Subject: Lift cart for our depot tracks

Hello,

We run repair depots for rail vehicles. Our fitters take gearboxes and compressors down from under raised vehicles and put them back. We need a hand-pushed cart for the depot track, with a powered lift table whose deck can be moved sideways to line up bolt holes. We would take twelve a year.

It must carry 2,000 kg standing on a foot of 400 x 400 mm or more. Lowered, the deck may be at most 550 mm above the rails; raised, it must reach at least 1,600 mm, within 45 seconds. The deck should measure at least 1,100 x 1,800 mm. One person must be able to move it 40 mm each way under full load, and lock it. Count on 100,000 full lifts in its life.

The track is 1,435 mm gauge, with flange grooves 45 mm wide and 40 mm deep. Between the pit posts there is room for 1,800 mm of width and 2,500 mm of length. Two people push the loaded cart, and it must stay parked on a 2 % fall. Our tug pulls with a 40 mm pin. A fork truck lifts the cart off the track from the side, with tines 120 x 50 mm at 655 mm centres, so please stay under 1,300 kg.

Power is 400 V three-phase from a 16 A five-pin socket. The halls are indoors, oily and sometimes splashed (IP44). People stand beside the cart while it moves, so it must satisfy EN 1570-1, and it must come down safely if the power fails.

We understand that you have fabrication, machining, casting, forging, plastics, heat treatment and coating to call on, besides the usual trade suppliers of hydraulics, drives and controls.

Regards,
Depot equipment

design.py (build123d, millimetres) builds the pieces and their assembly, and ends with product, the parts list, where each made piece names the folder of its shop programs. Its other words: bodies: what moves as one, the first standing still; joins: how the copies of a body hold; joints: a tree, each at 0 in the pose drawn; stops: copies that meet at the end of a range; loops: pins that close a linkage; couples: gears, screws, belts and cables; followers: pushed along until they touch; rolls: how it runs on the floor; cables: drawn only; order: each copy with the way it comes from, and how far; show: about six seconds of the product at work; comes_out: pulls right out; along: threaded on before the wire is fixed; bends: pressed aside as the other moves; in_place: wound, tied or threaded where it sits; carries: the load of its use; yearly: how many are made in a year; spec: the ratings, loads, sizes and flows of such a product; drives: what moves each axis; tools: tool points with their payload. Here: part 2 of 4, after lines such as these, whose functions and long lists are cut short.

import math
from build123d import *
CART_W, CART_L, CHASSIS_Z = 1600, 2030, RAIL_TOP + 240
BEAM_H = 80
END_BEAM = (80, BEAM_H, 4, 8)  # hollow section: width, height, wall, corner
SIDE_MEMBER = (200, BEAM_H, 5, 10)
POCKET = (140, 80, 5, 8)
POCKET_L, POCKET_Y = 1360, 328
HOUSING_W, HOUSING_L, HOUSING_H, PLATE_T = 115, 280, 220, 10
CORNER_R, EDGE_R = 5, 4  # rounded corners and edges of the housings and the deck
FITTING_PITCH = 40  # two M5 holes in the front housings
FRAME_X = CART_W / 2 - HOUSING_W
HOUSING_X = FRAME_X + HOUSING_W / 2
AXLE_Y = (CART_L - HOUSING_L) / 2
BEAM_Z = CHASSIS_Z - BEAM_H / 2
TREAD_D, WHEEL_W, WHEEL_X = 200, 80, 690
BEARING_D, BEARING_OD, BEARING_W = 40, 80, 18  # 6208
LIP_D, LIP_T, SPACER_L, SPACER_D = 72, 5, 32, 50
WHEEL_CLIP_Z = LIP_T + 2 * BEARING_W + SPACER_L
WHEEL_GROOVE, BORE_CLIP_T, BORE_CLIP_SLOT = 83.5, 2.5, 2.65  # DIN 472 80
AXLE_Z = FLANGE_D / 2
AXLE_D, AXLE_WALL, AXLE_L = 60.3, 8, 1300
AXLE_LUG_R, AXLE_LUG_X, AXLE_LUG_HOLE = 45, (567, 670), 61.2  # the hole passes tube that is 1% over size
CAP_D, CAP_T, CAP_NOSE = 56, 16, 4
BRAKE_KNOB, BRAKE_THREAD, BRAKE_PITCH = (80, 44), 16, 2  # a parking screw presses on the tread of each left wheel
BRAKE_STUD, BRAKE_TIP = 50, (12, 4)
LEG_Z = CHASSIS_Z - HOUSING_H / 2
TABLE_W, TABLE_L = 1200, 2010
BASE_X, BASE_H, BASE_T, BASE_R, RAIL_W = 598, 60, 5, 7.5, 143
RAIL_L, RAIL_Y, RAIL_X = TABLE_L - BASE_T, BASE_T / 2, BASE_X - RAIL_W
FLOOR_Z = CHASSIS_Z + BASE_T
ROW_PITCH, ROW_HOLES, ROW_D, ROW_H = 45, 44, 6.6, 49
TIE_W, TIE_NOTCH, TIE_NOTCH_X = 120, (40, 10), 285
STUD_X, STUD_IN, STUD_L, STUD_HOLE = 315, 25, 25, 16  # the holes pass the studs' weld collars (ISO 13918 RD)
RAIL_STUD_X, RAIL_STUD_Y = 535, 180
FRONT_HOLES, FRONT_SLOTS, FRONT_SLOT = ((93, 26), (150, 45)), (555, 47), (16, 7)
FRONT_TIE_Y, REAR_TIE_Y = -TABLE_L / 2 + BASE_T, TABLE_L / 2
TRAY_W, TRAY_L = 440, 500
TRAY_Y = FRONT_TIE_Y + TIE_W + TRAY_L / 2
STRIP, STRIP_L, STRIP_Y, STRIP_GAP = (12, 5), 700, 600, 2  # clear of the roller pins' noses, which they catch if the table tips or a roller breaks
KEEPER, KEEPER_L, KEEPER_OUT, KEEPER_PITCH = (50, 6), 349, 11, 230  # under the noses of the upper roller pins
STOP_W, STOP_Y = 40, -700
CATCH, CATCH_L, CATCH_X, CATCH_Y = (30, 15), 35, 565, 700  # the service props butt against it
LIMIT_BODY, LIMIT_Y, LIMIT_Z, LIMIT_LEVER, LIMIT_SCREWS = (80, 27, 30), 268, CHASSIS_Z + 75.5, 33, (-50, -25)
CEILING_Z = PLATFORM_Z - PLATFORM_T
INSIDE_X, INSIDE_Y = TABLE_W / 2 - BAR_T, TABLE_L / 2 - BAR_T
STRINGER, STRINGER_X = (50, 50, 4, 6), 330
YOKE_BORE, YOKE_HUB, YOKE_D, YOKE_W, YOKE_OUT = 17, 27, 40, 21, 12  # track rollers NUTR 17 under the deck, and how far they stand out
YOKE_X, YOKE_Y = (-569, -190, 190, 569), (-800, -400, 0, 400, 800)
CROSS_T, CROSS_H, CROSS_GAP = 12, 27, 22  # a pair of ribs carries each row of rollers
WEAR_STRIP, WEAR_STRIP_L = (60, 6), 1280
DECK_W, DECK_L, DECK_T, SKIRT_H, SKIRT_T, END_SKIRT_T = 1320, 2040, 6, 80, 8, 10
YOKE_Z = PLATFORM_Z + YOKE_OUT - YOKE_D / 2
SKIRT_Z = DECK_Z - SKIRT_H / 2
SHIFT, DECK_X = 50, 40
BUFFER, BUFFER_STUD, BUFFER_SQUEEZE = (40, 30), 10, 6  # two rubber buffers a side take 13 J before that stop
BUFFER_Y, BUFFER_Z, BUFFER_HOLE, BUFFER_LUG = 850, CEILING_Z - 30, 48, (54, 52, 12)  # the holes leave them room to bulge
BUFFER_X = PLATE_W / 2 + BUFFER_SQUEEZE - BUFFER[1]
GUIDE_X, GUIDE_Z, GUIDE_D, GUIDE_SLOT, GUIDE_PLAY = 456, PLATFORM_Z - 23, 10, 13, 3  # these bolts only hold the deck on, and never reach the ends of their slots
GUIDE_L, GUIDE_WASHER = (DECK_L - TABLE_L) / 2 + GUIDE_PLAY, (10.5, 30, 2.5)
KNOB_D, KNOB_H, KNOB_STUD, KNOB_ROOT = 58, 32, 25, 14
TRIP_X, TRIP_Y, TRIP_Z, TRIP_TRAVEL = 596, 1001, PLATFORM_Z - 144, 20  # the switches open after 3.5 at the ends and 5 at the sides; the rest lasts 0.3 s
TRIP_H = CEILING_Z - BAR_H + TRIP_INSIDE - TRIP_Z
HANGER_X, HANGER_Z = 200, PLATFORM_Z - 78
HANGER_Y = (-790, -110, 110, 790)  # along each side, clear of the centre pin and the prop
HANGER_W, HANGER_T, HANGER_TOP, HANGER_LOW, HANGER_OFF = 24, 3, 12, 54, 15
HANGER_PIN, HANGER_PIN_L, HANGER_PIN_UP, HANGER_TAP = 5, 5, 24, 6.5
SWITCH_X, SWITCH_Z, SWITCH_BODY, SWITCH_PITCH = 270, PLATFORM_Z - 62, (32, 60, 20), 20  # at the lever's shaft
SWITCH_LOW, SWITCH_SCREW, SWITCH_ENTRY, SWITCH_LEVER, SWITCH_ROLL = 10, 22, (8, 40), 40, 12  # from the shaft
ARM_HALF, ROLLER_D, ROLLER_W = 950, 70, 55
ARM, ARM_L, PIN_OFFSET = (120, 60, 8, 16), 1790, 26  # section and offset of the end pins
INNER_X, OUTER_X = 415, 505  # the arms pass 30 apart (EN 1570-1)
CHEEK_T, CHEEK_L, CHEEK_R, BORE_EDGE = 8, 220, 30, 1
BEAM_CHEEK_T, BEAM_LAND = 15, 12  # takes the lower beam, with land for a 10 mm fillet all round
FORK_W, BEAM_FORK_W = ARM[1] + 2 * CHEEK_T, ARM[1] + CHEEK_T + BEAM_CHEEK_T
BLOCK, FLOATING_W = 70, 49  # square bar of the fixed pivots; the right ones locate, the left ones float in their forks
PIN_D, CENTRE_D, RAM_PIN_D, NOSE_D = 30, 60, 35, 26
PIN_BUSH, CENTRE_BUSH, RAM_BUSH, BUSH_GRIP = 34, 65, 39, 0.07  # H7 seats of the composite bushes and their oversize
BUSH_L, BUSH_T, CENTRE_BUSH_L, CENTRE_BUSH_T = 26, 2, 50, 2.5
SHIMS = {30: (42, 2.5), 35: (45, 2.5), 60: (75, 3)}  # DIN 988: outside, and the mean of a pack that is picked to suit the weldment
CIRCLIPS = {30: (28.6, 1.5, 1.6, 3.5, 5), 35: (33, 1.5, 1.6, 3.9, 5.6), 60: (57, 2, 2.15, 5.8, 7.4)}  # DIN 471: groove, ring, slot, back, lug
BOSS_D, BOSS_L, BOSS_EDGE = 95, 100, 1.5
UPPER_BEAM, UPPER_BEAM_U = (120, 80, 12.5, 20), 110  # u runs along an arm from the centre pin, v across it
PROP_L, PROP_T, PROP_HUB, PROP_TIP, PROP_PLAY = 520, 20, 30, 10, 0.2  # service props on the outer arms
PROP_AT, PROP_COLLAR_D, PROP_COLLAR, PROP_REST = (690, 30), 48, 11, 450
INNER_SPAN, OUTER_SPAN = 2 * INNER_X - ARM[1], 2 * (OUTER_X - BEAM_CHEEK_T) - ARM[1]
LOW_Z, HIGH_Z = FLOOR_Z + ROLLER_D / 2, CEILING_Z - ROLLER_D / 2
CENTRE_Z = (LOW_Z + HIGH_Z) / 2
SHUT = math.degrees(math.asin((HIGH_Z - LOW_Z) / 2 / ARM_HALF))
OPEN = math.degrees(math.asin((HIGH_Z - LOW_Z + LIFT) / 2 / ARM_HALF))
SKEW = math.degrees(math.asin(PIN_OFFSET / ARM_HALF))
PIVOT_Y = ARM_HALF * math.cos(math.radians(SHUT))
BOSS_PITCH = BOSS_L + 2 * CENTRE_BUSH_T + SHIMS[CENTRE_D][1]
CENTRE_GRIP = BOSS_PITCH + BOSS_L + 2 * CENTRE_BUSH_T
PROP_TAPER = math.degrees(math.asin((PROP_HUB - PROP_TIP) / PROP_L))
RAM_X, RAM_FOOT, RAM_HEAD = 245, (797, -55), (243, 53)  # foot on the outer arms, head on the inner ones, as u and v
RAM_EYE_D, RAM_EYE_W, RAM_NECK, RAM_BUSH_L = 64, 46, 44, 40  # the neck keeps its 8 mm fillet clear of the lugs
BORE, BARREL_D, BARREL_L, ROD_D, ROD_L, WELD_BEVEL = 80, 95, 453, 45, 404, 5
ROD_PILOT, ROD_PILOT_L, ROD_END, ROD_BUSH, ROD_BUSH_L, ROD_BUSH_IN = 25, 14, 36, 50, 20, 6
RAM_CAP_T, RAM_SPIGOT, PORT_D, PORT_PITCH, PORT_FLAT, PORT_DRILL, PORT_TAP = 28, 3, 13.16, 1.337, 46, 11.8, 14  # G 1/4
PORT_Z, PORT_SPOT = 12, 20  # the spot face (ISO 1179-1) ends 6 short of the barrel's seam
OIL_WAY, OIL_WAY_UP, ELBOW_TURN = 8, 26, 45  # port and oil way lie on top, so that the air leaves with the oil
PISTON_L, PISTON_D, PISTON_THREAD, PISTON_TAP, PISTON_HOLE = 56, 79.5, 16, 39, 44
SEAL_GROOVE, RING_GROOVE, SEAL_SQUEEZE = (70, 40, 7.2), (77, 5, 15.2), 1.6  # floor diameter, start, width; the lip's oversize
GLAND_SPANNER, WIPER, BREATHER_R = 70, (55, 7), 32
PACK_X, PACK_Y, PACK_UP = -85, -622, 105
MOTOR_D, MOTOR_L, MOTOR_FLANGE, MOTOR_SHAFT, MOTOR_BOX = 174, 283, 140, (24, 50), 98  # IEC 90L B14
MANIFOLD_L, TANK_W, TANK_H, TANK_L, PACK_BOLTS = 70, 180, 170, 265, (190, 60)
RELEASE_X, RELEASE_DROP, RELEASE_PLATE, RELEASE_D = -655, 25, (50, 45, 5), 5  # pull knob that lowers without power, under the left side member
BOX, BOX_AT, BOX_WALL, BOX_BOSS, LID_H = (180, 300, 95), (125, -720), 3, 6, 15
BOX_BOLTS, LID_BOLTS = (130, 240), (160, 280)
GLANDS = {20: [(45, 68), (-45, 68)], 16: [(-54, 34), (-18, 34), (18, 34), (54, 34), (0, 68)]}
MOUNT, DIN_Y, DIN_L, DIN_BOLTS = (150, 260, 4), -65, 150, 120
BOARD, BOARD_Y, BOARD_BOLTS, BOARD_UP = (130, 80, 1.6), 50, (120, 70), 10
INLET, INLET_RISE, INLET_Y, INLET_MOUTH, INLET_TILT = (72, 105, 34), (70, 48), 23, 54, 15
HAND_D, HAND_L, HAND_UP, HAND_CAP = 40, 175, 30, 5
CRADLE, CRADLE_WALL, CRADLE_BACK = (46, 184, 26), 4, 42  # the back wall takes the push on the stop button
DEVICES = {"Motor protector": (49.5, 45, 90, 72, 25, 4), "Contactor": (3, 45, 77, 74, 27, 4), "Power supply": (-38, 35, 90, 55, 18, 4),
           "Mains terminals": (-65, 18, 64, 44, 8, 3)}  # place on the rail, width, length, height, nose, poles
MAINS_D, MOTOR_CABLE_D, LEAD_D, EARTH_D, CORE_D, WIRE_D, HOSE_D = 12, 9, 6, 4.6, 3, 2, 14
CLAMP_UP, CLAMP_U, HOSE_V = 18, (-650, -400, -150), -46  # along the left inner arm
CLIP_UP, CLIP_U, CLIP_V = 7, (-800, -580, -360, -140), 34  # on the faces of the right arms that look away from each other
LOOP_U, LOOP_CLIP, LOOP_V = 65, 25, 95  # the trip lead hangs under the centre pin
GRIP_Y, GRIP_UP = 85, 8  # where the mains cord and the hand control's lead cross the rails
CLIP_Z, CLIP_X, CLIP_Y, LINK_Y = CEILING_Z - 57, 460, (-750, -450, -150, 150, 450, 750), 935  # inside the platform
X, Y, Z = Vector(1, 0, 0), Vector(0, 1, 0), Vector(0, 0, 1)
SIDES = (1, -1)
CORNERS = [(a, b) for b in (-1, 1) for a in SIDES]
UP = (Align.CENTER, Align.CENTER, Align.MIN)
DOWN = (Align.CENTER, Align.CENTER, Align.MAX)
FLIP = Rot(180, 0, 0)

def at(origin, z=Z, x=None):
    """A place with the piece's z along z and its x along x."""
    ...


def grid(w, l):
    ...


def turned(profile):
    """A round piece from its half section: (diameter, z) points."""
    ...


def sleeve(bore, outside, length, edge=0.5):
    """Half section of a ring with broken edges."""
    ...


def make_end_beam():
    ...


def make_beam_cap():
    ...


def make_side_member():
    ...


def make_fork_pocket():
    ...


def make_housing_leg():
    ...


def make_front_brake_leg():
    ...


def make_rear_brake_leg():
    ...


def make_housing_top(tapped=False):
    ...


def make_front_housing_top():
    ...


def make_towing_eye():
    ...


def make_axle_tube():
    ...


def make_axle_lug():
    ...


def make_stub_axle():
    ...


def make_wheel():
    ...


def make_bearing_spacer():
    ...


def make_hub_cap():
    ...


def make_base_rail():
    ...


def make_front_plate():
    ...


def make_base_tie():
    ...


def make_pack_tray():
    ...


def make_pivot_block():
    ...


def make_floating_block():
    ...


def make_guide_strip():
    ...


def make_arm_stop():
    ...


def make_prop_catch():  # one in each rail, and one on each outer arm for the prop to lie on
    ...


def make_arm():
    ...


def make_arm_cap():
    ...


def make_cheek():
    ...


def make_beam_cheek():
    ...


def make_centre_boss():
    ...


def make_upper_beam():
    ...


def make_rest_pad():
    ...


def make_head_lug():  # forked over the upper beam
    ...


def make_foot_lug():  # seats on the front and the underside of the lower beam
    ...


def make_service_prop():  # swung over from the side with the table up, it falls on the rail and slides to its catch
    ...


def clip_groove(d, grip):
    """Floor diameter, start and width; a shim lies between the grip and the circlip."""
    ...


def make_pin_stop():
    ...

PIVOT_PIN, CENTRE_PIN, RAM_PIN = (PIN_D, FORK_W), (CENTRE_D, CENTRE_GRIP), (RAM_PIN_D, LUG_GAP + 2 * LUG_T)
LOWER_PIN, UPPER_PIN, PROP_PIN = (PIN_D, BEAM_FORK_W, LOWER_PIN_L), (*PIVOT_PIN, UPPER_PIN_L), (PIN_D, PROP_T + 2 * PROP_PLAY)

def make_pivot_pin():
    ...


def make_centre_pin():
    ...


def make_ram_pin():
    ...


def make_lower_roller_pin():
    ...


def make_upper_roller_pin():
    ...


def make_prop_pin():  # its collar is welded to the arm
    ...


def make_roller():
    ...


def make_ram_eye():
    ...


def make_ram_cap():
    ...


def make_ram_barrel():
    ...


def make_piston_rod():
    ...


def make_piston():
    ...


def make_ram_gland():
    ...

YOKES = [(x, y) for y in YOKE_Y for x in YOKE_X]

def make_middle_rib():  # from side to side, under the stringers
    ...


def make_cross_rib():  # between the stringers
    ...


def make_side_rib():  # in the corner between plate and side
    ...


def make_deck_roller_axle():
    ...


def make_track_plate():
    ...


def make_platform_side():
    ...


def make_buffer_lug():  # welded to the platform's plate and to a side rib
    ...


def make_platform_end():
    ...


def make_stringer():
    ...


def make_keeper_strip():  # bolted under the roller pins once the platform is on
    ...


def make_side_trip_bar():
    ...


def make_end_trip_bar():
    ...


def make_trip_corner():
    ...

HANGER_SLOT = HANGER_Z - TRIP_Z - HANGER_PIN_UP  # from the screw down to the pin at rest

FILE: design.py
def make_hanger():
    with BuildPart() as hanger:
        with BuildSketch():
            with Locations((0, HANGER_TOP)):
                RectangleRounded(HANGER_W, HANGER_TOP + HANGER_LOW, 4, align=(Align.CENTER, Align.MAX))
            Circle(6.6 / 2, mode=Mode.SUBTRACT)
            with Locations((0, TRIP_TRAVEL / 2 - HANGER_SLOT)):
                SlotOverall(HANGER_PIN + TRIP_TRAVEL, HANGER_PIN + 1, rotation=90, mode=Mode.SUBTRACT)
        extrude(amount=HANGER_T)
    return hanger.part


def make_deck_plate():
    with BuildPart() as plate:
        Box(DECK_W - 2 * SKIRT_T, DECK_L - 2 * END_SKIRT_T, DECK_T, align=UP)
    return plate.part


def make_side_skirt():
    with BuildPart() as skirt:
        Box(DECK_L - 2 * END_SKIRT_T, SKIRT_H, SKIRT_T, align=UP)
        fillet(skirt.edges().group_by(Axis.Z)[-1].sort_by(Axis.Y)[-1], CORNER_R)
    return skirt.part


def make_end_skirt():
    with BuildPart() as skirt:
        with BuildSketch() as outline:
            Rectangle(DECK_W, SKIRT_H)
            fillet(outline.vertices().group_by(Axis.Y)[-1], CORNER_R)
        extrude(amount=END_SKIRT_T)
        fillet(skirt.faces().sort_by(Axis.Z)[-1].edges().sort_by(Axis.Y)[1:], EDGE_R)
        with BuildSketch():
            with Locations(*[(s * GUIDE_X, GUIDE_Z - SKIRT_Z) for s in SIDES]):
                SlotCenterToCenter(2 * SHIFT, GUIDE_SLOT)
        extrude(amount=END_SKIRT_T, mode=Mode.SUBTRACT)
        with Locations((0, GUIDE_Z - SKIRT_Z)):
            Hole(10 / 2)  # M10
    return skirt.part


def make_wear_strip():
    with BuildPart() as strip:
        Box(WEAR_STRIP_L, *WEAR_STRIP, align=UP)
    return strip.part


# ================================================================ controls
def make_cradle():  # a trough between two end walls, the high one at +y
    w, l, h = CRADLE
    with BuildPart() as cradle:
        with BuildSketch():
            RectangleRounded(w, l, CRADLE_WALL)
        extrude(amount=CRADLE_BACK)
        with Locations((0, -CRADLE_WALL, h)):
            Box(w, l, CRADLE_BACK, align=UP, mode=Mode.SUBTRACT)
        with Locations(Location((0, 0, HAND_UP), (90, 0, 0))):
            Cylinder(HAND_D / 2, l - 2 * CRADLE_WALL, mode=Mode.SUBTRACT)
            Cylinder(HAND_D / 2 - 6, l, align=UP, mode=Mode.SUBTRACT)  # frees the stop button
        with BuildSketch(Plane.XZ):
            with Locations((0, (HAND_UP + CRADLE_BACK + 10) / 2)):
                SlotCenterToCenter(CRADLE_BACK + 10 - HAND_UP, 19, rotation=90)  # passes the bend guard
        extrude(amount=-l, mode=Mode.SUBTRACT)
        with Locations(*[(0, s * FITTING_PITCH / 2, h) for s in SIDES]):
            CounterBoreHole(5.5 / 2, 10 / 2, h - 4)
    return cradle.part


def make_release_bracket():
    w, h, t = RELEASE_PLATE
    with BuildPart() as bracket:
        with BuildSketch() as outline:
            with Locations((0, RELEASE_DROP)):
                Rectangle(w, h, align=(Align.CENTER, Align.MAX))
            fillet(outline.vertices().group_by(Axis.Y)[0], 10)
            Circle(11 / 2, mode=Mode.SUBTRACT)
        extrude(amount=t)
    return bracket.part


DIN_HOLES = [(s * DIN_BOLTS / 2, DIN_Y) for s in SIDES]
BOARD_HOLES = [(x, BOARD_Y + y) for x, y in grid(*BOARD_BOLTS)]


def make_mounting_plate():
    with BuildPart() as plate:
        with BuildSketch():
            RectangleRounded(*MOUNT[:2], 5)
        extrude(amount=MOUNT[2])
        for holes, d in ((grid(*BOX_BOLTS), 5.5), (DIN_HOLES, 4), (BOARD_HOLES, 3)):  # clear, M4, M3
            with Locations(*holes):
                Hole(d / 2)
    return plate.part


def make_relay_board():
    with BuildPart() as board:
        Box(*BOARD, align=UP)
        with Locations(*grid(*BOARD_BOLTS)):
            Hole(3.2 / 2)
    return board.part


# ================================================================ bought parts
HEX = {3: (5.5, 2, 2.4), 5: (8, 3.5, 4.7), 6: (10, 4, 5.2), 8: (13, 5.3, 6.8), 10: (16, 6.4, 8.4), 12: (18, 7.5, 10.8)}  # across flats, head, nut
SOCKET = {4: (7, 3), 5: (8.5, 4), 8: (13, 6), 10: (16, 8)}  # head, key


def hexagon(flats, height, z=0):
    with BuildPart() as piece:
        with BuildSketch(Plane.XY.offset(z)):
            RegularPolygon(flats / 2, 6, major_radius=False)
        extrude(amount=height)
        add(turned([(0, z), (flats, z), (1.2 * flats, z + 0.06 * flats), (1.2 * flats, z + height - 0.06 * flats), (flats, z + height), (0, z + height)]), mode=Mode.INTERSECT)
    return piece.part


def shank(d, length):
    return turned([(0, 0), (d, 0), (d, 0.1 * d - length), (0.8 * d, -length), (0, -length)])


def ring(bore, outside, height, z=0):
    return turned([(bore, z), (outside, z), (outside, z + height), (bore, z + height)])


def hex_bolt(d, length):
    with BuildPart() as bolt:
        add([hexagon(*HEX[d][:2]), shank(d, length)])
    return bolt.part


def lock_nut(d):
    flats, _, height = HEX[d]
    with BuildPart() as nut:
        add(hexagon(flats, height))
        with Locations((0, 0, height)):
            Cone(0.47 * flats, 0.4 * flats, 0.3 * d, align=UP)  # nylon insert
        Hole(d / 2)
    return nut.part


def thin_nut(d):
    with BuildPart() as nut:
        add(hexagon(HEX[d][0], d / 2))
        Hole(d / 2)
    return nut.part


def socket_screw(d, length, head, height, key, edge, shoulder=None):
    """A screw with a hexagon socket; shoulder: diameter and length of a plain part under the head."""
    with BuildPart() as screw:
        Cylinder(head / 2, height, align=UP)
        fillet(screw.edges().sort_by(Axis.Z)[-1], edge)
        add(shank(d, length))
        if shoulder:
            Cylinder(shoulder[0] / 2, shoulder[1], align=DOWN)
        with BuildSketch(Plane.XY.offset(height)):
            RegularPolygon(key / 2, 6, major_radius=False)
        extrude(amount=-0.55 * height, mode=Mode.SUBTRACT)
    return screw.part


def cap_screw(d, length):
    return socket_screw(d, length, SOCKET[d][0], d, SOCKET[d][1], d / 10)


def button_screw(d, length):
    return socket_screw(d, length, 1.8 * d, 0.55 * d, 0.65 * d, 0.45 * d)


def flanged_bush(bore, outside, flange, length):
    t = (outside - bore) / 2
    return turned([(bore + 2, t), (flange, t), (flange, 0), (outside + BUSH_GRIP, 0), (outside + BUSH_GRIP, t + 1 - length), (outside - 0.7, t - length), (bore, t - length), (bore, t - 1)])


def shim(d):
    return ring(d + 0.1, *SHIMS[d])


def shaft_circlip(d):
    groove, t, _, back, lug = CIRCLIPS[d]
    with BuildPart() as clip:
        with BuildSketch():
            with Locations((0, 0.2 * back)):
                Circle(groove / 2 + 0.8 * back)
            Rectangle(13, groove / 2 + lug - 1, align=(Align.CENTER, Align.MAX))
            Circle(groove / 2, mode=Mode.SUBTRACT)
            Rectangle(4, d, align=(Align.CENTER, Align.MAX), mode=Mode.SUBTRACT)
            with Locations(*[(s * 4.2, -groove / 2 - 1.4) for s in SIDES]):
                Circle(1, mode=Mode.SUBTRACT)
        extrude(amount=t)
    return clip.part


def bore_circlip(groove):
    with BuildPart() as clip:
        with BuildSketch():
            Circle(groove / 2)
            with Locations((0, -1.4)):
                Circle(groove / 2 - 5.6, mode=Mode.SUBTRACT)
            with Locations(*[(s * 10, 5.5 - groove / 2) for s in SIDES]):
                Circle(4)
                Circle(1.5, mode=Mode.SUBTRACT)
            Rectangle(12.5, groove, align=(Align.CENTER, Align.MAX), mode=Mode.SUBTRACT)
        extrude(amount=BORE_CLIP_T)
    return clip.part


def make_bearing_inner_ring():
    return turned(sleeve(BEARING_D, 53, BEARING_W))


def make_bearing_outer_ring():  # with its balls and seals
    w = BEARING_W
    return turned([(BEARING_OD - 1, 0), (BEARING_OD, 0.5), (BEARING_OD, w - 0.5), (BEARING_OD - 1, w), (69, w), (69, w - 0.8), (53.1, w - 0.8), (53.1, 0.8), (69, 0.8), (69, 0)])


def make_deck_roller_hub():
    return turned([(d, z - YOKE_W / 2) for d, z in sleeve(YOKE_BORE, YOKE_HUB, YOKE_W)])


def make_deck_roller():  # the outer ring, with its two rows of rollers
    return turned([(d, z - (YOKE_W - 1) / 2) for d, z in sleeve(YOKE_HUB + 0.1, YOKE_D, YOKE_W - 1, 1)])


def star_knob(d, h, stud):
    lobe = 0.155 * d
    with BuildPart() as knob:
        with BuildSketch(Plane.XY.offset(h / 2)) as star:
            Circle(0.4 * d)
            with PolarLocations(d / 2 - lobe, 5, -90):
                Circle(lobe)
            fillet(star.vertices(), 0.2 * d)
        extrude(amount=h / 2)
        fillet(knob.edges().group_by(Axis.Z)[-1], 4)
        Cone(stud, 1.3 * stud, h / 2, align=UP)
        Cylinder(stud / 2, KNOB_ROOT, align=UP, mode=Mode.SUBTRACT)
    return knob.part


def make_star_knob():
    return star_knob(KNOB_D, KNOB_H, 10)


def make_knob_stud():
    with BuildPart() as stud:
        Cylinder(10 / 2, KNOB_ROOT, align=UP)
        add(shank(10, KNOB_STUD))
    return stud.part


def make_brake_knob():
    return star_knob(*BRAKE_KNOB, BRAKE_THREAD)


def make_brake_stud():
    with BuildPart() as stud:
        Cylinder(BRAKE_THREAD / 2, KNOB_ROOT, align=UP)
        add(shank(BRAKE_THREAD, BRAKE_STUD - BRAKE_TIP[1]))
        Cylinder(BRAKE_TIP[0] / 2, BRAKE_STUD, align=DOWN)  # brass tip
    return stud.part


def make_deck_buffer():
    with BuildPart() as buffer:
        Cylinder(BUFFER[0] / 2, BUFFER[1], align=UP)
        fillet(buffer.edges().sort_by(Axis.Z)[-1], 2)
        add(shank(8, BUFFER_STUD))
    return buffer.part


# The power pack lies along its z, the motor behind z = 0; y is up.
def make_pump_motor():
    front, back = -47, 0.4 * MOTOR_D - MOTOR_L
    with BuildPart() as motor:
        with BuildSketch(Plane.XY.offset(front)):
            Circle(0.44 * MOTOR_D)
            with PolarLocations(0.45 * MOTOR_D, 36):
                Rectangle(0.095 * MOTOR_D, 3)
        extrude(amount=back - front)
        with Locations((0, 0, front)):
            Cylinder(0.48 * MOTOR_D, 20, align=DOWN)
        Cylinder(MOTOR_FLANGE / 2, -front, align=DOWN)
        with Locations((100, 0, front - 60)):
            Box(60, MOTOR_BOX, MOTOR_BOX)  # terminal box
            with Locations((30, 0, 0)):
                Box(8, MOTOR_BOX + 4, MOTOR_BOX + 4)
            with Locations((8, -25, MOTOR_BOX / 2)):
                Cylinder(11, 18, align=UP)  # cable gland
        Hole(MOTOR_SHAFT[0] / 2 + 0.1)
    return motor.part


def make_fan_cowl():
    with BuildPart() as cowl:
        with Locations((0, 0, -MOTOR_L)):
            Cylinder(MOTOR_D / 2, 0.4 * MOTOR_D, align=UP)
        fillet(cowl.edges().group_by(Axis.Z)[0], 9)
        with Locations((0, 0, 3 - MOTOR_L)):
            Cylinder(0.47 * MOTOR_D, MOTOR_D, align=UP, mode=Mode.SUBTRACT)
        with BuildSketch(Plane.XY.offset(-MOTOR_L)):
            with Locations(*[p for p in GridLocations(14, 14, 10, 10).local_locations if p.position.length < 66]):
                Rectangle(10, 10)
        extrude(amount=4, mode=Mode.SUBTRACT)  # air grille
    return cowl.part


def make_motor_shaft():
    d, out = MOTOR_SHAFT
    with BuildPart() as shaft:
        with Locations((0, 0, out)):
            Cylinder(d / 2, out + MOTOR_L - 18, align=DOWN)
        with Locations((0, 0, 0.2 * MOTOR_D - MOTOR_L)):
            Cylinder(18, 28)
            with PolarLocations(38, 7):
                Box(48, 3, 28)  # fan
        with Locations((0, 0, out)):
            Cylinder(20, 30, align=DOWN)  # coupling
            Cylinder(6, MANIFOLD_L - out + 30, align=UP)  # pump shaft
    return shaft.part


def make_manifold():
    with BuildPart() as manifold:
        with BuildSketch():
            RectangleRounded(MOTOR_FLANGE, MOTOR_FLANGE, 25)
            Rectangle(90, PACK_UP, align=(Align.CENTER, Align.MAX))
        extrude(amount=MANIFOLD_L)
        with Locations((0, 5 - PACK_UP, MANIFOLD_L / 2)):
            Box(PACK_BOLTS[0] + 26, 10, PACK_BOLTS[1] + 24)  # foot
        with Locations(*[Plane((x, 10 - PACK_UP, MANIFOLD_L / 2 + z), z_dir=Y) for x, z in grid(*PACK_BOLTS)]):
            Hole(9 / 2, 10)
        Cylinder(24, MOTOR_SHAFT[1] + 4, align=UP, mode=Mode.SUBTRACT)
        Hole(6.1)
        with Locations(Plane((MOTOR_FLANGE / 2, -25, MANIFOLD_L / 2), z_dir=X)):
            add(hexagon(22, 14))  # flow control in the G 1/4 port
            Cylinder(10, 50, align=UP)  # hose ferrule
        with Locations(*[Plane((x, MOTOR_FLANGE / 2, MANIFOLD_L / 2), z_dir=Y) for x in (-22, 22)]):
            add(hexagon(22, 16))  # relief valve and check valve
    return manifold.part


def make_lowering_valve():
    with BuildPart() as valve:
        add(hexagon(24, 10))
        with Locations((0, 0, 10)):
            Cylinder(18, 42, align=UP)  # coil
            Cylinder(7, 56, align=UP)  # override, pulled by a cable
        with Locations((0, 30, 31)):
            Box(28, 30, 28)  # plug
    return valve.part


def make_release_fitting():
    with BuildPart() as fitting:
        add([hexagon(*HEX[10][:2]), shank(10, 25)])
        Hole(2.05)
    return fitting.part


def make_release_knob():
    with BuildPart() as knob:
        add(turned([(0, -15), (4, -15), (4, 7), (12, 7), (12, 20), (32, 26), (32, 34), (0, 34)]))
        fillet(knob.edges().group_by(Axis.Z)[-1], 4)
    return knob.part


def make_gear_pump():
    with BuildPart() as pump:
        with BuildSketch(Plane.XY.offset(MANIFOLD_L)):
            with Locations((0, -10)):
                RectangleRounded(68, 84, 14)
        extrude(amount=80)
        with Locations((0, 0, MANIFOLD_L)):
            Cylinder(6.1, 31, align=UP, mode=Mode.SUBTRACT)
        with Locations((0, -40, MANIFOLD_L + 80)):
            Cylinder(8, 40, align=UP)  # suction pipe
        with Locations((0, -50, MANIFOLD_L + 115)):
            Cylinder(28, 30, align=UP)  # strainer
    return pump.part


def make_oil_tank():
    start = MANIFOLD_L + 10
    with BuildPart() as tank:
        with BuildSketch(Plane.XY.offset(start)):
            RectangleRounded(TANK_W, TANK_H, 15)
        extrude(amount=TANK_L - 10)
        with BuildSketch(Plane.XY.offset(start + 2)):
            RectangleRounded(TANK_W - 4, TANK_H - 4, 13)
        extrude(amount=TANK_L - 14, mode=Mode.SUBTRACT)
        with Locations((0, 0, MANIFOLD_L)):
            Cylinder(MOTOR_FLANGE / 2 - 4, 10, align=UP)  # neck
            Cylinder(MOTOR_FLANGE / 2 - 6, 12, align=UP, mode=Mode.SUBTRACT)
        with Locations(Plane((0, TANK_H / 2, MANIFOLD_L + TANK_L - 45), z_dir=Y)):
            Cylinder(13, 6, align=UP)
            with Locations((0, 0, 6)):
                Cylinder(20, 14, align=UP)  # filler cap with breather
    return tank.part


def make_burst_valve():
    with BuildPart() as valve:
        add([shank(PORT_D, PORT_TAP - 3), hexagon(19, 19, 3)])
        Cylinder(19 / 2, 3, align=UP)  # sealing collar
        with Locations((0, 0, 22)):
            Box(20, 20, 20, align=UP)  # swivel elbow
        with Locations(Plane((0, 0, 32), z_dir=X)):
            Cylinder(9.5, 50, align=UP)  # hose ferrule
            with Locations((0, 0, 50)):
                Hole(3, 53)
        with Locations((0, 0, 35)):
            Hole(3, 60)
    return valve.part


def make_hose_tee():
    with BuildPart() as tee:
        Box(50, 26, 24, align=UP)
        with Locations(*[Plane((-10, 0, 12), z_dir=way) for way in (Y, -Y, -X)]):
            Cylinder(9.5, 55, align=UP)  # hose ferrules
            Cylinder(3, 55, align=UP, mode=Mode.SUBTRACT)
        with Locations((14, 0)):
            Hole(9 / 2)
    return tee.part


def make_piston_seal():
    d, z, w = SEAL_GROOVE
    return turned([(d, z + w - 0.2), (d, z), (d + 3, z), (d + 5, z + 3), (BORE - 3, z), (BORE + SEAL_SQUEEZE, z), (BORE + SEAL_SQUEEZE, z + 2), (BORE - 0.6, z + w - 0.2)])


def make_guide_ring():
    d, z, w = RING_GROOVE
    with BuildPart() as band:
        add(ring(d, BORE - 0.05, w - 0.2, z))
        Box(3, BORE, 2 * PISTON_L, align=(Align.CENTER, Align.MIN, Align.CENTER), mode=Mode.SUBTRACT)
    return band.part


def make_breather():
    with BuildPart() as breather:
        add([shank(4, 4), hexagon(7, 4)])
        Hole(0.8)
    return breather.part


def make_limit_switch():  # z points from its seat towards the lever
    with BuildPart() as switch:
        with BuildSketch():
            with Locations((12 - LIMIT_BODY[0] / 2, 0)):
                RectangleRounded(*LIMIT_BODY[:2], 3)
        extrude(amount=LIMIT_BODY[2])
        with Locations(Plane((12 - LIMIT_BODY[0], 0, 18), z_dir=-X)):
            Cylinder(8, 14, align=UP)  # cable gland
        with Locations(*[Plane((x, 0, 0), z_dir=-Z) for x in LIMIT_SCREWS]):
            Hole(5 / 2, 12)  # M5
        with Locations((0, 0, LIMIT_BODY[2])):
            Hole(3.05, 14)
    return switch.part


def make_limit_lever():
    with BuildPart() as lever:
        with BuildSketch(Plane.XY.offset(LIMIT_BODY[2] + 7)):
            with Locations((0, LIMIT_LEVER / 2)):
                SlotCenterToCenter(LIMIT_LEVER, 9, rotation=90)
        extrude(amount=3)
        with Locations((0, 0, LIMIT_BODY[2] - 13.9)):
            Cylinder(3, 22, align=UP)
        with Locations((0, LIMIT_LEVER, LIMIT_BODY[2] + 10)):
            Cylinder(7, 6, align=UP)  # roller
    return lever.part


def make_trip_switch():  # seats on z = 0, y is up, and the lever's shaft stands at the origin
    w, h, t = SWITCH_BODY
    with BuildPart() as switch:
        with Locations((0, -SWITCH_LOW)):
            Box(w, h, t, align=(Align.CENTER, Align.MIN, Align.MIN))
        with Locations(*[(s * SWITCH_ENTRY[0], SWITCH_ENTRY[1], t) for s in SIDES]):
            Cylinder(7, 12, align=UP)  # a gland for each lead; the last switch has one plugged
        with Locations(*[(s * SWITCH_PITCH / 2, SWITCH_SCREW) for s in SIDES]):
            Hole(4.3 / 2)
        with Locations((0, 0, t)):
            Hole(3.05, 14)
    return switch.part


def make_trip_lever():  # along x; its roller reaches back over the trip bar
    t = SWITCH_BODY[2]
    with BuildPart() as lever:
        with BuildSketch(Plane.XY.offset(t + 1)):
            with Locations((SWITCH_LEVER / 2, 0)):
                SlotCenterToCenter(SWITCH_LEVER, 9)
        extrude(amount=3)
        with Locations((0, 0, t + 1)):
            Cylinder(3, 14.9, align=DOWN)
            with Locations((SWITCH_LEVER, 0)):
                Cylinder(SWITCH_ROLL / 2, 16, align=DOWN)  # roller
    return lever.part


def make_control_box():
    w, l, h = BOX
    with BuildPart() as box:
        with BuildSketch():
            RectangleRounded(w, l, 6)
        extrude(amount=h)
        offset(amount=-BOX_WALL, openings=box.faces().sort_by(Axis.Z)[-1])
        with Locations(*grid(*LID_BOLTS)):
            Box(15, 15, h, align=UP)
            with Locations((0, 0, h)):
                Hole(4 / 2, 14)  # M4
        with Locations(*grid(*BOX_BOLTS)):
            Cylinder(7, BOX_BOSS, align=UP)
            Hole(5.5 / 2)
        for d, spots in GLANDS.items():
            with Locations(*[Plane((x, l / 2, z), z_dir=Y) for x, z in spots]):
                Hole(d / 2 + 0.1, BOX_WALL)
    return box.part

def make_box_lid():
    with BuildPart() as lid:
        with BuildSketch():
            RectangleRounded(*BOX[:2], 6)
        extrude(amount=LID_H)
        offset(amount=-BOX_WALL, openings=lid.faces().sort_by(Axis.Z)[0])
        with Locations(*grid(*LID_BOLTS)):
            Box(15, 15, LID_H, align=UP)
            Hole(4.5 / 2)
    return lid.part


def make_earth_lug():  # the wire leaves along x
    with BuildPart() as lug:
        with BuildSketch():
            Circle(15 / 2)
            Rectangle(14, 4.8, align=(Align.MIN, Align.CENTER))
            Circle(10.5 / 2, mode=Mode.SUBTRACT)
        extrude(amount=1)
        with BuildSketch(Plane.YZ.offset(13.7)):
            with Locations((0, 2.8)):
                Circle(6.7 / 2)
                Circle(EARTH_D / 2 + 0.1, mode=Mode.SUBTRACT)
        extrude(amount=13.5)
    return lug.part


GLAND_SIZES = {16: (19, 23, 8, 22, 5), 20: (25, 27, 9, 26, 6)}  # across flats, height, thread, the nut's flats and thickness


def cable_gland(d):
    flats, height, stem = GLAND_SIZES[d][:3]
    with BuildPart() as gland:
        add([shank(d, stem), hexagon(flats, 6), hexagon(flats, 11, 7)])
        add(turned([(0, 0), (d, 0), (d, 18), (flats - 1, 18), (d - 3, height), (0, height)]))
        Hole(0.33 * d)
    return gland.part


def gland_nut(d):
    with BuildPart() as nut:
        add(hexagon(*GLAND_SIZES[d][3:]))
        Hole(d / 2)
    return nut.part


def make_din_rail():  # top-hat rail 35 x 7.5, EN 60715
    half = [(0, 0), (13.5, 0), (13.5, 6.5), (17.5, 6.5), (17.5, 7.5), (12.5, 7.5), (12.5, 1), (0, 1)]
    with BuildPart() as rail:
        with BuildSketch(Plane.YZ):
            Polygon(*half, align=None)
            mirror(about=Plane.YZ)
        extrude(amount=DIN_L / 2, both=True)
        with GridLocations(DIN_BOLTS, 1, 2, 1):
            Hole(4.5 / 2)
    return rail.part


def din_device(name):
    """A case that clips on the top-hat rail, with a row of terminals on each shoulder."""
    _, w, l, h, nose, poles = DEVICES[name]
    with BuildPart() as device:
        with Locations((0, 0, 4)):
            Box(w, l, h - nose, align=UP)
            Box(w, 45, h, align=UP)
            Box(w, 32, 3.5, align=UP, mode=Mode.SUBTRACT)
        with Locations((0, 0, 6.5)):
            Box(w, 35, 1, align=UP, mode=Mode.SUBTRACT)
        with Locations((0, 0, 4 + h - nose)):
            with GridLocations(w / poles, l - 18, poles, 2):
                Hole(2.5, 5)
    return device.part


def make_standoff():
    with BuildPart() as standoff:
        add([hexagon(5.5, BOARD_UP), shank(3, 5)])
        with Locations((0, 0, BOARD_UP)):
            Hole(3 / 2, 7)  # M3
    return standoff.part


def make_inlet_base():
    with BuildPart() as base:
        with BuildSketch():
            RectangleRounded(*INLET[:2], 5)
        extrude(amount=INLET[2])
        offset(amount=-3, openings=base.faces().sort_by(Axis.Z)[-1])
        with Locations(*[(0, s * FITTING_PITCH / 2 - INLET_Y) for s in SIDES]):
            Hole(5.5 / 2)
        with Locations(Plane((0, -INLET[1] / 2, INLET[2] / 2), z_dir=-Y)):
            add(ring(17, 20, 1, -1), mode=Mode.SUBTRACT)  # knock-out
    return base.part


INLET_FACE = Plane((0, -INLET[1] / 2 - 14, 76), x_dir=X, z_dir=-Y * math.cos(math.radians(INLET_TILT)) + Z * math.sin(math.radians(INLET_TILT)))


def make_inlet_hood():  # IEC 60309, 16 A, 3P+N+E
    w, l, h = INLET
    with BuildPart() as hood:
        for y, rise in zip((-l / 2, l / 2), INLET_RISE):
            with BuildSketch(Plane.XZ.offset(-y)) as arch:
                with Locations((0, h)):
                    Rectangle(w, rise, align=(Align.CENTER, Align.MIN))
                fillet(arch.vertices().group_by(Axis.Y)[-1], w / 2 - 1)
        loft()
        with Locations((0, 0, h)):
            Box(w - 10, l - 24, 12, align=UP, mode=Mode.SUBTRACT)
        with Locations(INLET_FACE):
            Cylinder(INLET_MOUTH / 2 + 3, 40, align=DOWN)
            Cylinder(INLET_MOUTH / 2, 40, align=DOWN, mode=Mode.SUBTRACT)
        with Locations(Plane((0, l / 2, h + 22), z_dir=Y)):
            add(hexagon(24, 16))  # cable gland
    return hood.part


def make_inlet_insert():
    with BuildPart() as insert:
        with Locations((0, 0, -40)):
            Cylinder(INLET_MOUTH / 2, 4, align=UP)
    return insert.part


def make_inlet_pin():
    with BuildPart() as pin:
        Cylinder(5 / 2, 34, align=UP)
        fillet(pin.edges().sort_by(Axis.Z)[-1], 2)
    return pin.part


def make_hand_control():  # along z, the stop button at z = 0
    with BuildPart() as body:
        Cylinder(HAND_D / 2, HAND_L - HAND_CAP, align=DOWN)
        fillet(body.edges().group_by(Axis.Z)[-1], 4)
        Cylinder(13, 8, align=DOWN, mode=Mode.SUBTRACT)
    return body.part


def make_hand_cover():
    with BuildPart() as cover:
        with Locations((0, 0, -HAND_L)):
            Cylinder(HAND_D / 2, HAND_CAP, align=UP)
            fillet(cover.edges().group_by(Axis.Z)[0], 2)
            Cone(5, 9, 16, align=DOWN)  # bend guard of the lead
    return cover.part


def make_stop_button():
    with BuildPart() as button:
        with Locations((0, 0, -8)):
            Cylinder(12, 12, align=UP)
        fillet(button.edges().sort_by(Axis.Z)[-1], 3)
    return button.part


def make_button_pad():
    with BuildPart() as pad:
        with Locations((0, 7, -75)):
            Box(34, 20, 56, align=(Align.MAX, Align.CENTER, Align.CENTER))
        with Locations(*[Plane((-34, 7, -75 + s * 14), z_dir=-X) for s in SIDES]):
            Cylinder(8, 5, align=UP)  # raise and lower
        Cylinder(HAND_D / 2, HAND_L, align=DOWN, mode=Mode.SUBTRACT)
    return pad.part


def cable_tie(d, rows=1):  # through a rail hole, over the rail's edge and round a bundle of so many rows
    bundle = rows * (d + 0.2)
    low = min(2, BASE_H - ROW_H - bundle)
    with BuildPart() as tie:
        with BuildSketch():
            with Locations((-BASE_T, low)):
                Rectangle(BASE_T + bundle + 0.8, BASE_H - ROW_H - low, align=Align.MIN)
            offset(amount=0.9)
            with Locations((-BASE_T, low)):
                Rectangle(BASE_T + bundle + 0.8, BASE_H - ROW_H - low, align=Align.MIN, mode=Mode.SUBTRACT)
            with Locations((bundle + 3, low)):
                Rectangle(4, 5)
        extrude(amount=1.25, both=True)
    return tie.part


def make_cable_clip():  # the lead runs along x
    with BuildPart() as clip:
        Box(19, 19, 3, align=UP)
        Box(8, LEAD_D + 4, CLIP_UP + LEAD_D / 2 + 2, align=UP)
        with Locations(Plane((0, 0, CLIP_UP), z_dir=X)):
            Hole(LEAD_D / 2 + 0.2)
    return clip.part


def cord_grip(d):  # clips on a rail's edge at z = 0, the cord runs along x
    with BuildPart() as grip:
        with Locations((0, 0, -6)):
            Box(BASE_T + 8, d + 8, GRIP_UP + d / 2 + 9, align=UP)
        Box(BASE_T, d + 8, 6, align=DOWN, mode=Mode.SUBTRACT)
        with Locations(Plane((0, 0, GRIP_UP), z_dir=X)):
            Hole(d / 2 + 0.2)
    return grip.part


def make_hose_clamp():  # DIN 3015, the hose runs along x
    with BuildPart() as clamp:
        Box(30, 36, 2 * CLAMP_UP - 4, align=UP)
        with Locations(Plane((0, 0, CLAMP_UP), z_dir=X)):
            Hole(HOSE_D / 2 + 0.1)
        with Locations(*[(0, s * 12.5, 2 * CLAMP_UP - 4) for s in SIDES]):
            add(hexagon(*HEX[6][:2]))
    return clamp.part


# ================================================================ places
CENTRE = Pos(0, 0, CENTRE_Z)
INNER = CENTRE * Rot(SHUT, 0, 0) * Plane.YZ.location  # u, v and the cart's x
OUTER = CENTRE * Rot(-SHUT, 0, 0) * Plane.YZ.location
ARMS = [INNER * Pos(0, 0, s * INNER_X) * Rot(0, 0, -SKEW) for s in SIDES] + [OUTER * Pos(0, 0, s * OUTER_X) * Rot(0, 0, SKEW) * Rot(180, 0, 0) for s in SIDES]
PIN_U = ARM_HALF * math.cos(math.radians(SKEW))
CHEEKS = [(k, turn, side) for k in range(4) for turn in (0, 180) for side in SIDES if (k, turn, side) not in ((2, 0, 1), (3, 0, -1))]
FACING = 2 * (Rot(), FLIP)  # turns each arm's large hole and its boss's thick end to the arm that it crosses
BOSSES = [arm * Pos(0, 0, s * (OUTER_X - INNER_X - BOSS_PITCH) / 2) for arm, s in zip(ARMS, 2 * SIDES)]


def on(frame, u, v, x=0):
    return (frame * Pos(u, v, x)).position


def ram_span(angle):
    """From the foot pin to the head pin as the outer arms see it, with the arms at that angle."""
    return Vector(RAM_HEAD).rotate(Axis.Z, 2 * angle) - Vector(RAM_FOOT)


RAM_WAY = (on(INNER, *RAM_HEAD) - on(OUTER, *RAM_FOOT)).normalized()
RAM_STROKE = ram_span(OPEN).length - ram_span(SHUT).length
RAM_SWING = -max(ram_span(SHUT).get_angle(ram_span(angle)) for angle in (*range(5, 50), OPEN))
RAMS = [at(on(OUTER, *RAM_FOOT, s * RAM_X), RAM_WAY, RAM_WAY.cross(X)) for s in SIDES]  # x points up
BARRELS = [ram * Pos(0, 0, RAM_NECK + RAM_CAP_T) for ram in RAMS]
RODS = [ram * Pos(0, 0, ram_span(SHUT).length - RAM_NECK - ROD_L) for ram in RAMS]
RAM_ENDS = [on(frame, *spot, s * RAM_X) for frame, spot in ((OUTER, RAM_FOOT), (INNER, RAM_HEAD)) for s in SIDES]
VALVES = [ram * at((PORT_FLAT, 0, RAM_NECK + PORT_Z), X, Z.rotate(Axis.X, -s * ELBOW_TURN)) for ram, s in zip(RAMS, SIDES)]
WHEELS = [at((a * WHEEL_X, b * AXLE_Y, AXLE_Z), a * X) for a, b in CORNERS]
LEGS = [at((a * FRAME_X, b * (AXLE_Y + k * (HOUSING_L / 2 - PLATE_T)), LEG_Z), b * k * Y, a * X) for a, b in CORNERS for k in SIDES]  # of each housing the outer one first
BRAKE_LEGS = (3, 7)
BRAKES = [at((-HOUSING_X, b * (AXLE_Y - TREAD_D / 2 - BRAKE_STUD), AXLE_Z), -b * Y) for b in (-1, 1)]
BEARINGS = [wheel * Pos(0, 0, z) for wheel in WHEELS for z in (LIP_T, LIP_T + BEARING_W + SPACER_L)]
# fixed pivots and rollers, lower pair first; each z points the way its pin goes in
PIVOTS = [at((s * INNER_X, -PIVOT_Y, LOW_Z), s * X) for s in SIDES] + [at((s * OUTER_X, -PIVOT_Y, HIGH_Z), -s * X) for s in SIDES]
ROLLERS = [at((s * OUTER_X, PIVOT_Y, LOW_Z), s * X) for s in SIDES] + [at((s * INNER_X, PIVOT_Y, HIGH_Z), -s * X) for s in SIDES]
PIVOT_WIDTHS = 2 * (ROLLER_W, FLOATING_W)
CENTRE_PINS = [at((s * (INNER_X + OUTER_X + CENTRE_GRIP) / 2, 0, CENTRE_Z), -s * X) for s in SIDES]
RAM_PINS = [at(end, s * X, way * Y) * Pos(0, 0, -RAM_PIN[1] / 2) for end, (s, way) in zip(RAM_ENDS, CORNERS[2:] + CORNERS[:2])]
FORK_PINS = [place * Pos(0, 0, FORK_W / 2 - grip) for place, grip in zip(PIVOTS + ROLLERS, 4 * [FORK_W] + 2 * [BEAM_FORK_W] + 2 * [FORK_W])]
PIN_SEATS = [(place, PIN_D) for place in FORK_PINS] + [(place, RAM_PIN_D) for place in RAM_PINS]
STUDS = ([(s * STUD_X, y) for y in (FRONT_TIE_Y + STUD_IN, REAR_TIE_Y - STUD_IN) for s in SIDES]
         + [(s * RAIL_STUD_X, RAIL_Y + b * RAIL_STUD_Y) for b in SIDES for s in SIDES])
STRIP_OFF = NOSE_D / 2 + STRIP_GAP + STRIP[1] / 2
KEEPER_X, KEEPER_Z = STRINGER_X + KEEPER_OUT, CEILING_Z - STRINGER[1]
KEEPER_SPOTS = [(a * STRINGER_X, STRIP_Y + b * STRIP_L / 4 + s * KEEPER_PITCH / 2) for s in SIDES for b in SIDES for a in SIDES]
PROPS = [at(on(OUTER, *PROP_AT, s * (OUTER_X + ARM[1] / 2 + PROP_COLLAR)), s * X, -OUTER.x_axis.direction) for s in SIDES]  # on the collar's face
PROP_RISE = LOW_Z - FLOOR_Z - PROP_TIP + Vector(PROP_AT[0] - ARM_HALF, PROP_AT[1]).rotate(Axis.Z, -OPEN).Y  # of its pin over its tip, with the table up
PROP_SWING = 180 - OPEN + math.degrees(math.asin(PROP_RISE / PROP_L))
PACK = at((PACK_X, PACK_Y, FLOOR_Z + PACK_UP), Y, -X)
LOWERING_VALVE = PACK * at((MOTOR_FLANGE / 2, 20, MANIFOLD_L / 2), X, -Z)
RELEASE = at((RELEASE_X, LOWERING_VALVE.position.Y, CHASSIS_Z - BEAM_H - RELEASE_DROP), -X, -Y)
TEE = INNER * at((UPPER_BEAM_U - 14, -UPPER_BEAM[1] / 2, 0), -Y, X)
CONTROL_BOX = Pos(*BOX_AT, FLOOR_Z)
MOUNTING = CONTROL_BOX * Pos(0, 0, BOX_BOSS + MOUNT[2])
GLAND_PLACES = {d: [CONTROL_BOX * at((x, BOX[1] / 2, z), Y) for x, z in spots] for d, spots in GLANDS.items()}
LIMIT = at((BASE_X, LIMIT_Y, LIMIT_Z), -X, Y)
END_FACES = [at((0, b * INSIDE_Y, 0), -b * Y, b * X) for b in (-1, 1)]  # inside the platform's ends; y is up
SIDE_FACES = [at((a * INSIDE_X, 0, 0), -a * X, -a * Y) for a in SIDES]  # and inside its sides
HANGERS = [face * Pos(s * HANGER_X, HANGER_Z) for face in END_FACES for s in SIDES] + [face * Pos(y, HANGER_Z) for face in SIDE_FACES for y in HANGER_Y]
BUFFERS = [at((a * BUFFER_X, b * BUFFER_Y, BUFFER_Z), a * X, a * Y) for a, b in CORNERS]
SWITCHES = [face * Pos(s * SWITCH_X, SWITCH_Z) for face in END_FACES for s in SIDES]
LEVER_DROP = math.degrees(math.asin((SWITCH_Z - SWITCH_ROLL / 2 - TRIP_Z - TRIP_H) / SWITCH_LEVER))
DECK_ROLLERS = [at((x, y, YOKE_Z), Y) for x, y in YOKES]
RIB_Y = {row: [row + s * (CROSS_GAP + CROSS_T) / 2 for s in (-1, 1)] for row in YOKE_Y}
OUTER_RIB_Y = [y for row in YOKE_Y if row for y in RIB_Y[row]]
GUIDES = [at((a * GUIDE_X, b * TABLE_L / 2, GUIDE_Z), b * Y) for a, b in CORNERS]
KNOBS = [at((DECK_X, b * (TABLE_L / 2 + KNOB_STUD), GUIDE_Z), b * Y, -b * X) for b in (-1, 1)]
INLET_AT = Pos(-HOUSING_X, INLET_Y - AXLE_Y, CHASSIS_Z)
HAND = at((HOUSING_X, -AXLE_Y - HAND_L / 2, CHASSIS_Z + HAND_UP), -Y, X)
EARTH = at((-FRONT_HOLES[1][0], -TABLE_L / 2, CHASSIS_Z + FRONT_HOLES[1][1]), -Y)
TIE_Y = [RAIL_Y - (0.5 + 4 * k) * ROW_PITCH for k in range(5)]
DEVICE_AT = {name: MOUNTING * Pos(sizes[0], DIN_Y) for name, sizes in DEVICES.items()}
ARM_CLIPS = [ARMS[k] * Pos(0, 0, -ARM[1] / 2) * spot * FLIP for k, s in ((0, -1), (2, 1))
             for spot in (*[Pos(u, CLIP_V) for u in CLIP_U], Pos(s * LOOP_U, s * LOOP_CLIP) * Rot(0, 0, 90))]
PLATFORM_CLIPS = ([at((-INSIDE_X, y, CLIP_Z), X) for y in CLIP_Y] + [at((a * CLIP_X, b * INSIDE_Y, CLIP_Z), -b * Y) for a, b in CORNERS if (a, b) != (1, 1)]
                  + [at((0, b * LINK_Y, CEILING_Z), -Z) for b in (-1, 1)])
CLAMPS = [ARMS[1] * Pos(u, HOSE_V, ARM[1] / 2) for u in CLAMP_U]

if __name__ == "__main__":
    end_beam, side_member, fork_pocket, housing_leg = make_end_beam(), make_side_member(), make_fork_pocket(), make_housing_leg()
    beam_cap, arm_cap = make_beam_cap(), make_arm_cap()
    housing_top, front_top, towing_eye = make_housing_top(), make_front_housing_top(), make_towing_eye()
    axle_tube, axle_lug, stub_axle, wheel = make_axle_tube(), make_axle_lug(), make_stub_axle(), make_wheel()
    inner_ring, outer_ring, spacer, hub_cap = make_bearing_inner_ring(), make_bearing_outer_ring(), make_bearing_spacer(), make_hub_cap()
    base_rail, base_tie, pivot_block, arm_stop = make_base_rail(), make_base_tie(), make_pivot_block(), make_arm_stop()
    guide_strip, keeper, pin_stop, rest_pad, track_plate = make_guide_strip(), make_keeper_strip(), make_pin_stop(), make_rest_pad(), make_track_plate()
    prop, prop_pin, prop_catch, floating_block = make_service_prop(), make_prop_pin(), make_prop_catch(), make_floating_block()
    arm, cheek, beam_cheek, boss = make_arm(), make_cheek(), make_beam_cheek(), make_centre_boss()
    head_lug, foot_lug, roller = make_head_lug(), make_foot_lug(), make_roller()
    pivot_pin, centre_pin, ram_pin, lower_pin, upper_pin = make_pivot_pin(), make_centre_pin(), make_ram_pin(), make_lower_roller_pin(), make_upper_roller_pin()
    ram_eye, ram_cap, barrel, rod, piston, gland = make_ram_eye(), make_ram_cap(), make_ram_barrel(), make_piston_rod(), make_piston(), make_ram_gland()
    piston_seal, breather, burst_valve, rod_bush = make_piston_seal(), make_breather(), make_burst_valve(), ring(ROD_D, ROD_BUSH + BUSH_GRIP, ROD_BUSH_L, ROD_BUSH_IN)
    guide_ring, wiper, ram_bush = make_guide_ring(), ring(ROD_D, WIPER[0] + BUSH_GRIP, WIPER[1]), ring(RAM_PIN_D, RAM_BUSH + BUSH_GRIP, RAM_BUSH_L, -RAM_BUSH_L / 2)
    platform_side, platform_end, stringer, hanger = make_platform_side(), make_platform_end(), make_stringer(), make_hanger()
    side_trip, end_trip, trip_corner, trip_switch, trip_lever = make_side_trip_bar(), make_end_trip_bar(), make_trip_corner(), make_trip_switch(), make_trip_lever()
    side_skirt, end_skirt, wear_strip, buffer_lug, deck_buffer = make_side_skirt(), make_end_skirt(), make_wear_strip(), make_buffer_lug(), make_deck_buffer()
    brake_knob, brake_stud = make_brake_knob(), make_brake_stud()
    middle_rib, cross_rib, side_rib, knob, knob_stud = make_middle_rib(), make_cross_rib(), make_side_rib(), make_star_knob(), make_knob_stud()
    deck_roller, deck_hub, deck_axle = make_deck_roller(), make_deck_roller_hub(), make_deck_roller_axle()
    pin_bush, centre_bush = flanged_bush(PIN_D, PIN_BUSH, 42, BUSH_L), flanged_bush(CENTRE_D, CENTRE_BUSH, 75, CENTRE_BUSH_L)
    pin_shim, ram_shim, centre_shim = shim(PIN_D), shim(RAM_PIN_D), shim(CENTRE_D)
    pin_clip, ram_clip, centre_clip = shaft_circlip(PIN_D), shaft_circlip(RAM_PIN_D), shaft_circlip(CENTRE_D)
    wheel_clip, stud, guide_nut = bore_circlip(WHEEL_GROOVE), shank(12, STUD_L), thin_nut(GUIDE_D)
    m12_washer, m12_nut, m8_nut, m6_nut, guide_washer = ring(13, 24, 2.5), lock_nut(12), lock_nut(8), lock_nut(6), ring(*GUIDE_WASHER)
    hub_bolt, guide_bolt, limit_bolt, m6_washer = hex_bolt(12, 40), hex_bolt(GUIDE_D, 35), hex_bolt(6, 20), ring(6.4, 12, 1.6)
    hanger_spacer, hanger_pin = ring(6.4, 10, HANGER_OFF), socket_screw(4, HANGER_PIN_L + 5, 9, 4, 2.5, 0.5, (HANGER_PIN, HANGER_PIN_L))
    pack_screw, box_screw, fitting_screw = cap_screw(8, 30), cap_screw(5, 16), cap_screw(5, 12)
    switch_screw, lid_screw, hanger_screw, din_screw, board_screw = cap_screw(4, 25), cap_screw(4, 25), button_screw(6, 35), button_screw(4, 6), button_screw(3, 6)
    large_gland, small_gland, large_nut, small_nut = cable_gland(20), cable_gland(16), gland_nut(20), gland_nut(16)
    standoff, inlet_pin, cable_clip, hose_clamp = make_standoff(), make_inlet_pin(), make_cable_clip(), make_hose_clamp()
    lead_tie, mains_tie = cable_tie(LEAD_D, 2), cable_tie(MAINS_D)
    assembly = Compound(children=[
        *[at((s * (FRAME_X - SIDE_MEMBER[0] / 2), 0, BEAM_Z), Y) * side_member for s in SIDES],  # Side member
        *[at((0, b * (CART_L - END_BEAM[0]) / 2, BEAM_Z), X) * end_beam for b in (-1, 1)],  # End beam
        *[at((a * FRAME_X, b * (CART_L - END_BEAM[0]) / 2, BEAM_Z), -a * X) * beam_cap for a, b in CORNERS],  # Beam cap
        *[at((0, b * POCKET_Y, CHASSIS_Z - BEAM_H - POCKET[1] / 2), X) * fork_pocket for b in (-1, 1)],  # Fork pocket
        *[place * housing_leg for k, place in enumerate(LEGS) if k not in BRAKE_LEGS],  # Housing leg
        LEGS[BRAKE_LEGS[0]] * make_front_brake_leg(),  # Front brake leg-1
        LEGS[BRAKE_LEGS[1]] * make_rear_brake_leg(),  # Rear brake leg-1
        *[at((a * HOUSING_X, -AXLE_Y, CHASSIS_Z - PLATE_T), Z, a * X) * front_top for a in SIDES],  # Front housing top
        *[at((a * HOUSING_X, AXLE_Y, CHASSIS_Z - PLATE_T), Z, a * X) * housing_top for a in SIDES],  # Housing top
        *[at((0, b * CART_L / 2, CHASSIS_Z - BEAM_H - PLATE_T), Z, b * X) * towing_eye for b in (-1, 1)],  # Towing eye
        *[at((0, b * AXLE_Y, AXLE_Z), X, -Y) * axle_tube for b in (-1, 1)],  # Axle tube
        *[at((a * x - PLATE_T / 2, b * AXLE_Y, AXLE_Z), X) * axle_lug for a, b in CORNERS for x in AXLE_LUG_X],  # Axle lug
        *[at((a * AXLE_L / 2, b * AXLE_Y, AXLE_Z), a * X) * stub_axle for a, b in CORNERS],  # Stub axle
        *[Pos(x, y, CHASSIS_Z) * FLIP * stud for x, y in STUDS],  # Weld stud
        *[Pos(x, y, KEEPER_Z) * stud for x, y in KEEPER_SPOTS],  # Weld stud
        *[place * wheel for place in WHEELS],  # Wheel
        *[place * inner_ring for place in BEARINGS],  # Bearing inner ring
        *[place * outer_ring for place in BEARINGS],  # Bearing outer ring
        *[place * Pos(0, 0, LIP_T + BEARING_W) * spacer for place in WHEELS],  # Bearing spacer
        *[place * Pos(0, 0, WHEEL_CLIP_Z) * wheel_clip for place in WHEELS],  # Wheel circlip
        *[place * Pos(0, 0, WHEEL_CLIP_Z) * hub_cap for place in WHEELS],  # Hub cap
        *[place * Pos(0, 0, WHEEL_CLIP_Z + CAP_T) * m12_washer for place in WHEELS],  # Hub washer
        *[place * Pos(0, 0, WHEEL_CLIP_Z + CAP_T + 2.5) * hub_bolt for place in WHEELS],  # Hub bolt
        *[place * brake_knob for place in BRAKES],  # Brake knob
        *[place * brake_stud for place in BRAKES],  # Brake stud
        *[at((s * RAIL_X, RAIL_Y, CHASSIS_Z), Z, -s * Y) * base_rail for s in SIDES],  # Base rail
        at((0, FRONT_TIE_Y, CHASSIS_Z), -Y) * make_front_plate(),  # Front plate-1
        *[at((0, y, CHASSIS_Z), Z, way * X) * base_tie for y, way in ((FRONT_TIE_Y, 1), (TRAY_Y + TRAY_L / 2 + TIE_W, -1), (REAR_TIE_Y, -1))],  # Base tie
        Pos(0, TRAY_Y, CHASSIS_Z) * make_pack_tray(),  # Pack tray-1
        *[place * pivot_block for place in PIVOTS[::2]],  # Pivot block
        *[place * floating_block for place in PIVOTS[1::2]],  # Floating block
        *[at((s * (BASE_X - BASE_T - STRIP[0] / 2), STRIP_Y, LOW_Z + k * STRIP_OFF), Y) * guide_strip for k in (-1, 1) for s in SIDES],  # Guide strip
        *[at((s * (STRINGER_X + STRINGER[0] / 2 + STRIP[0] / 2), STRIP_Y, HIGH_Z + STRIP_OFF), Y) * guide_strip for s in SIDES],  # Guide strip
        *[at((a * KEEPER_X, STRIP_Y + b * STRIP_L / 4, KEEPER_Z - KEEPER[1] / 2), Y, a * X) * keeper for a, b in CORNERS],  # Keeper strip
        *[Pos(x, y, KEEPER_Z - KEEPER[1]) * FLIP * m12_washer for x, y in KEEPER_SPOTS],  # Keeper washer
        *[Pos(x, y, KEEPER_Z - KEEPER[1] - 2.5) * FLIP * m12_nut for x, y in KEEPER_SPOTS],  # Keeper nut
        *[at((s * OUTER_X, STOP_Y, FLOOR_Z), Z, -Y) * arm_stop for s in SIDES],  # Arm stop
        *[at((s * CATCH_X, CATCH_Y + CATCH_L / 2, FLOOR_Z + CATCH[1] / 2), Y) * prop_catch for s in SIDES],  # Prop catch
        *[place * Rot(0, 0, -s * PROP_TAPER) * Pos(PROP_REST, s * (PROP_HUB + CATCH[1] / 2), CATCH_L / 2 - PROP_COLLAR) * prop_catch for place, s in zip(PROPS, SIDES)],  # Prop catch
        *[place * prop_pin for place in PROPS],  # Prop pin
        *[place * Pos(0, 0, PROP_PLAY) * prop for place in PROPS],  # Service prop
        *[place * Pos(0, 0, PROP_PIN[1]) * pin_shim for place in PROPS],  # Prop shim

        *[place * Pos(0, 0, clip_groove(*PROP_PIN)[1]) * pin_clip for place in PROPS],  # Prop circlip
        *[Pos(x, y, FLOOR_Z) * m12_washer for x, y in STUDS],  # Base washer
        *[Pos(x, y, FLOOR_Z + 2.5) * m12_nut for x, y in STUDS],  # Base nut
        EARTH * ring(10.5, 20, 2),  # Earth washer-1
        EARTH * Pos(0, 0, 2) * hex_bolt(10, 25),  # Earth bolt-1
        EARTH * ring(10.5, 18, 1, -BASE_T - 1),  # Earth lock washer-1
        EARTH * Pos(0, 0, -BASE_T - 1) * FLIP * make_earth_lug(),  # Earth lug-1
        EARTH * Pos(0, 0, -BASE_T - 2) * FLIP * lock_nut(10),  # Earth nut-1
        *[place * turn * arm for place, turn in zip(ARMS, FACING)],  # Arm
        *[place * at(s * ARM_L / 2 * X, -s * X) * arm_cap for place in ARMS for s in SIDES],  # Arm cap
        *[ARMS[k] * Rot(0, 0, turn) * Pos(PIN_U, PIN_OFFSET, (side * (ARM[1] + CHEEK_T) - CHEEK_T) / 2) * cheek for k, turn, side in CHEEKS],  # Cheek
        *[OUTER * Pos(ARM_HALF, 0, (s * (OUTER_SPAN + BEAM_CHEEK_T) - BEAM_CHEEK_T) / 2) * beam_cheek for s in SIDES],  # Beam cheek
        *[place * turn * Pos(0, 0, -BOSS_L / 2) * boss for place, turn in zip(BOSSES, FACING)],  # Centre boss
        INNER * Pos(UPPER_BEAM_U, 0) * make_upper_beam(),  # Upper beam-1
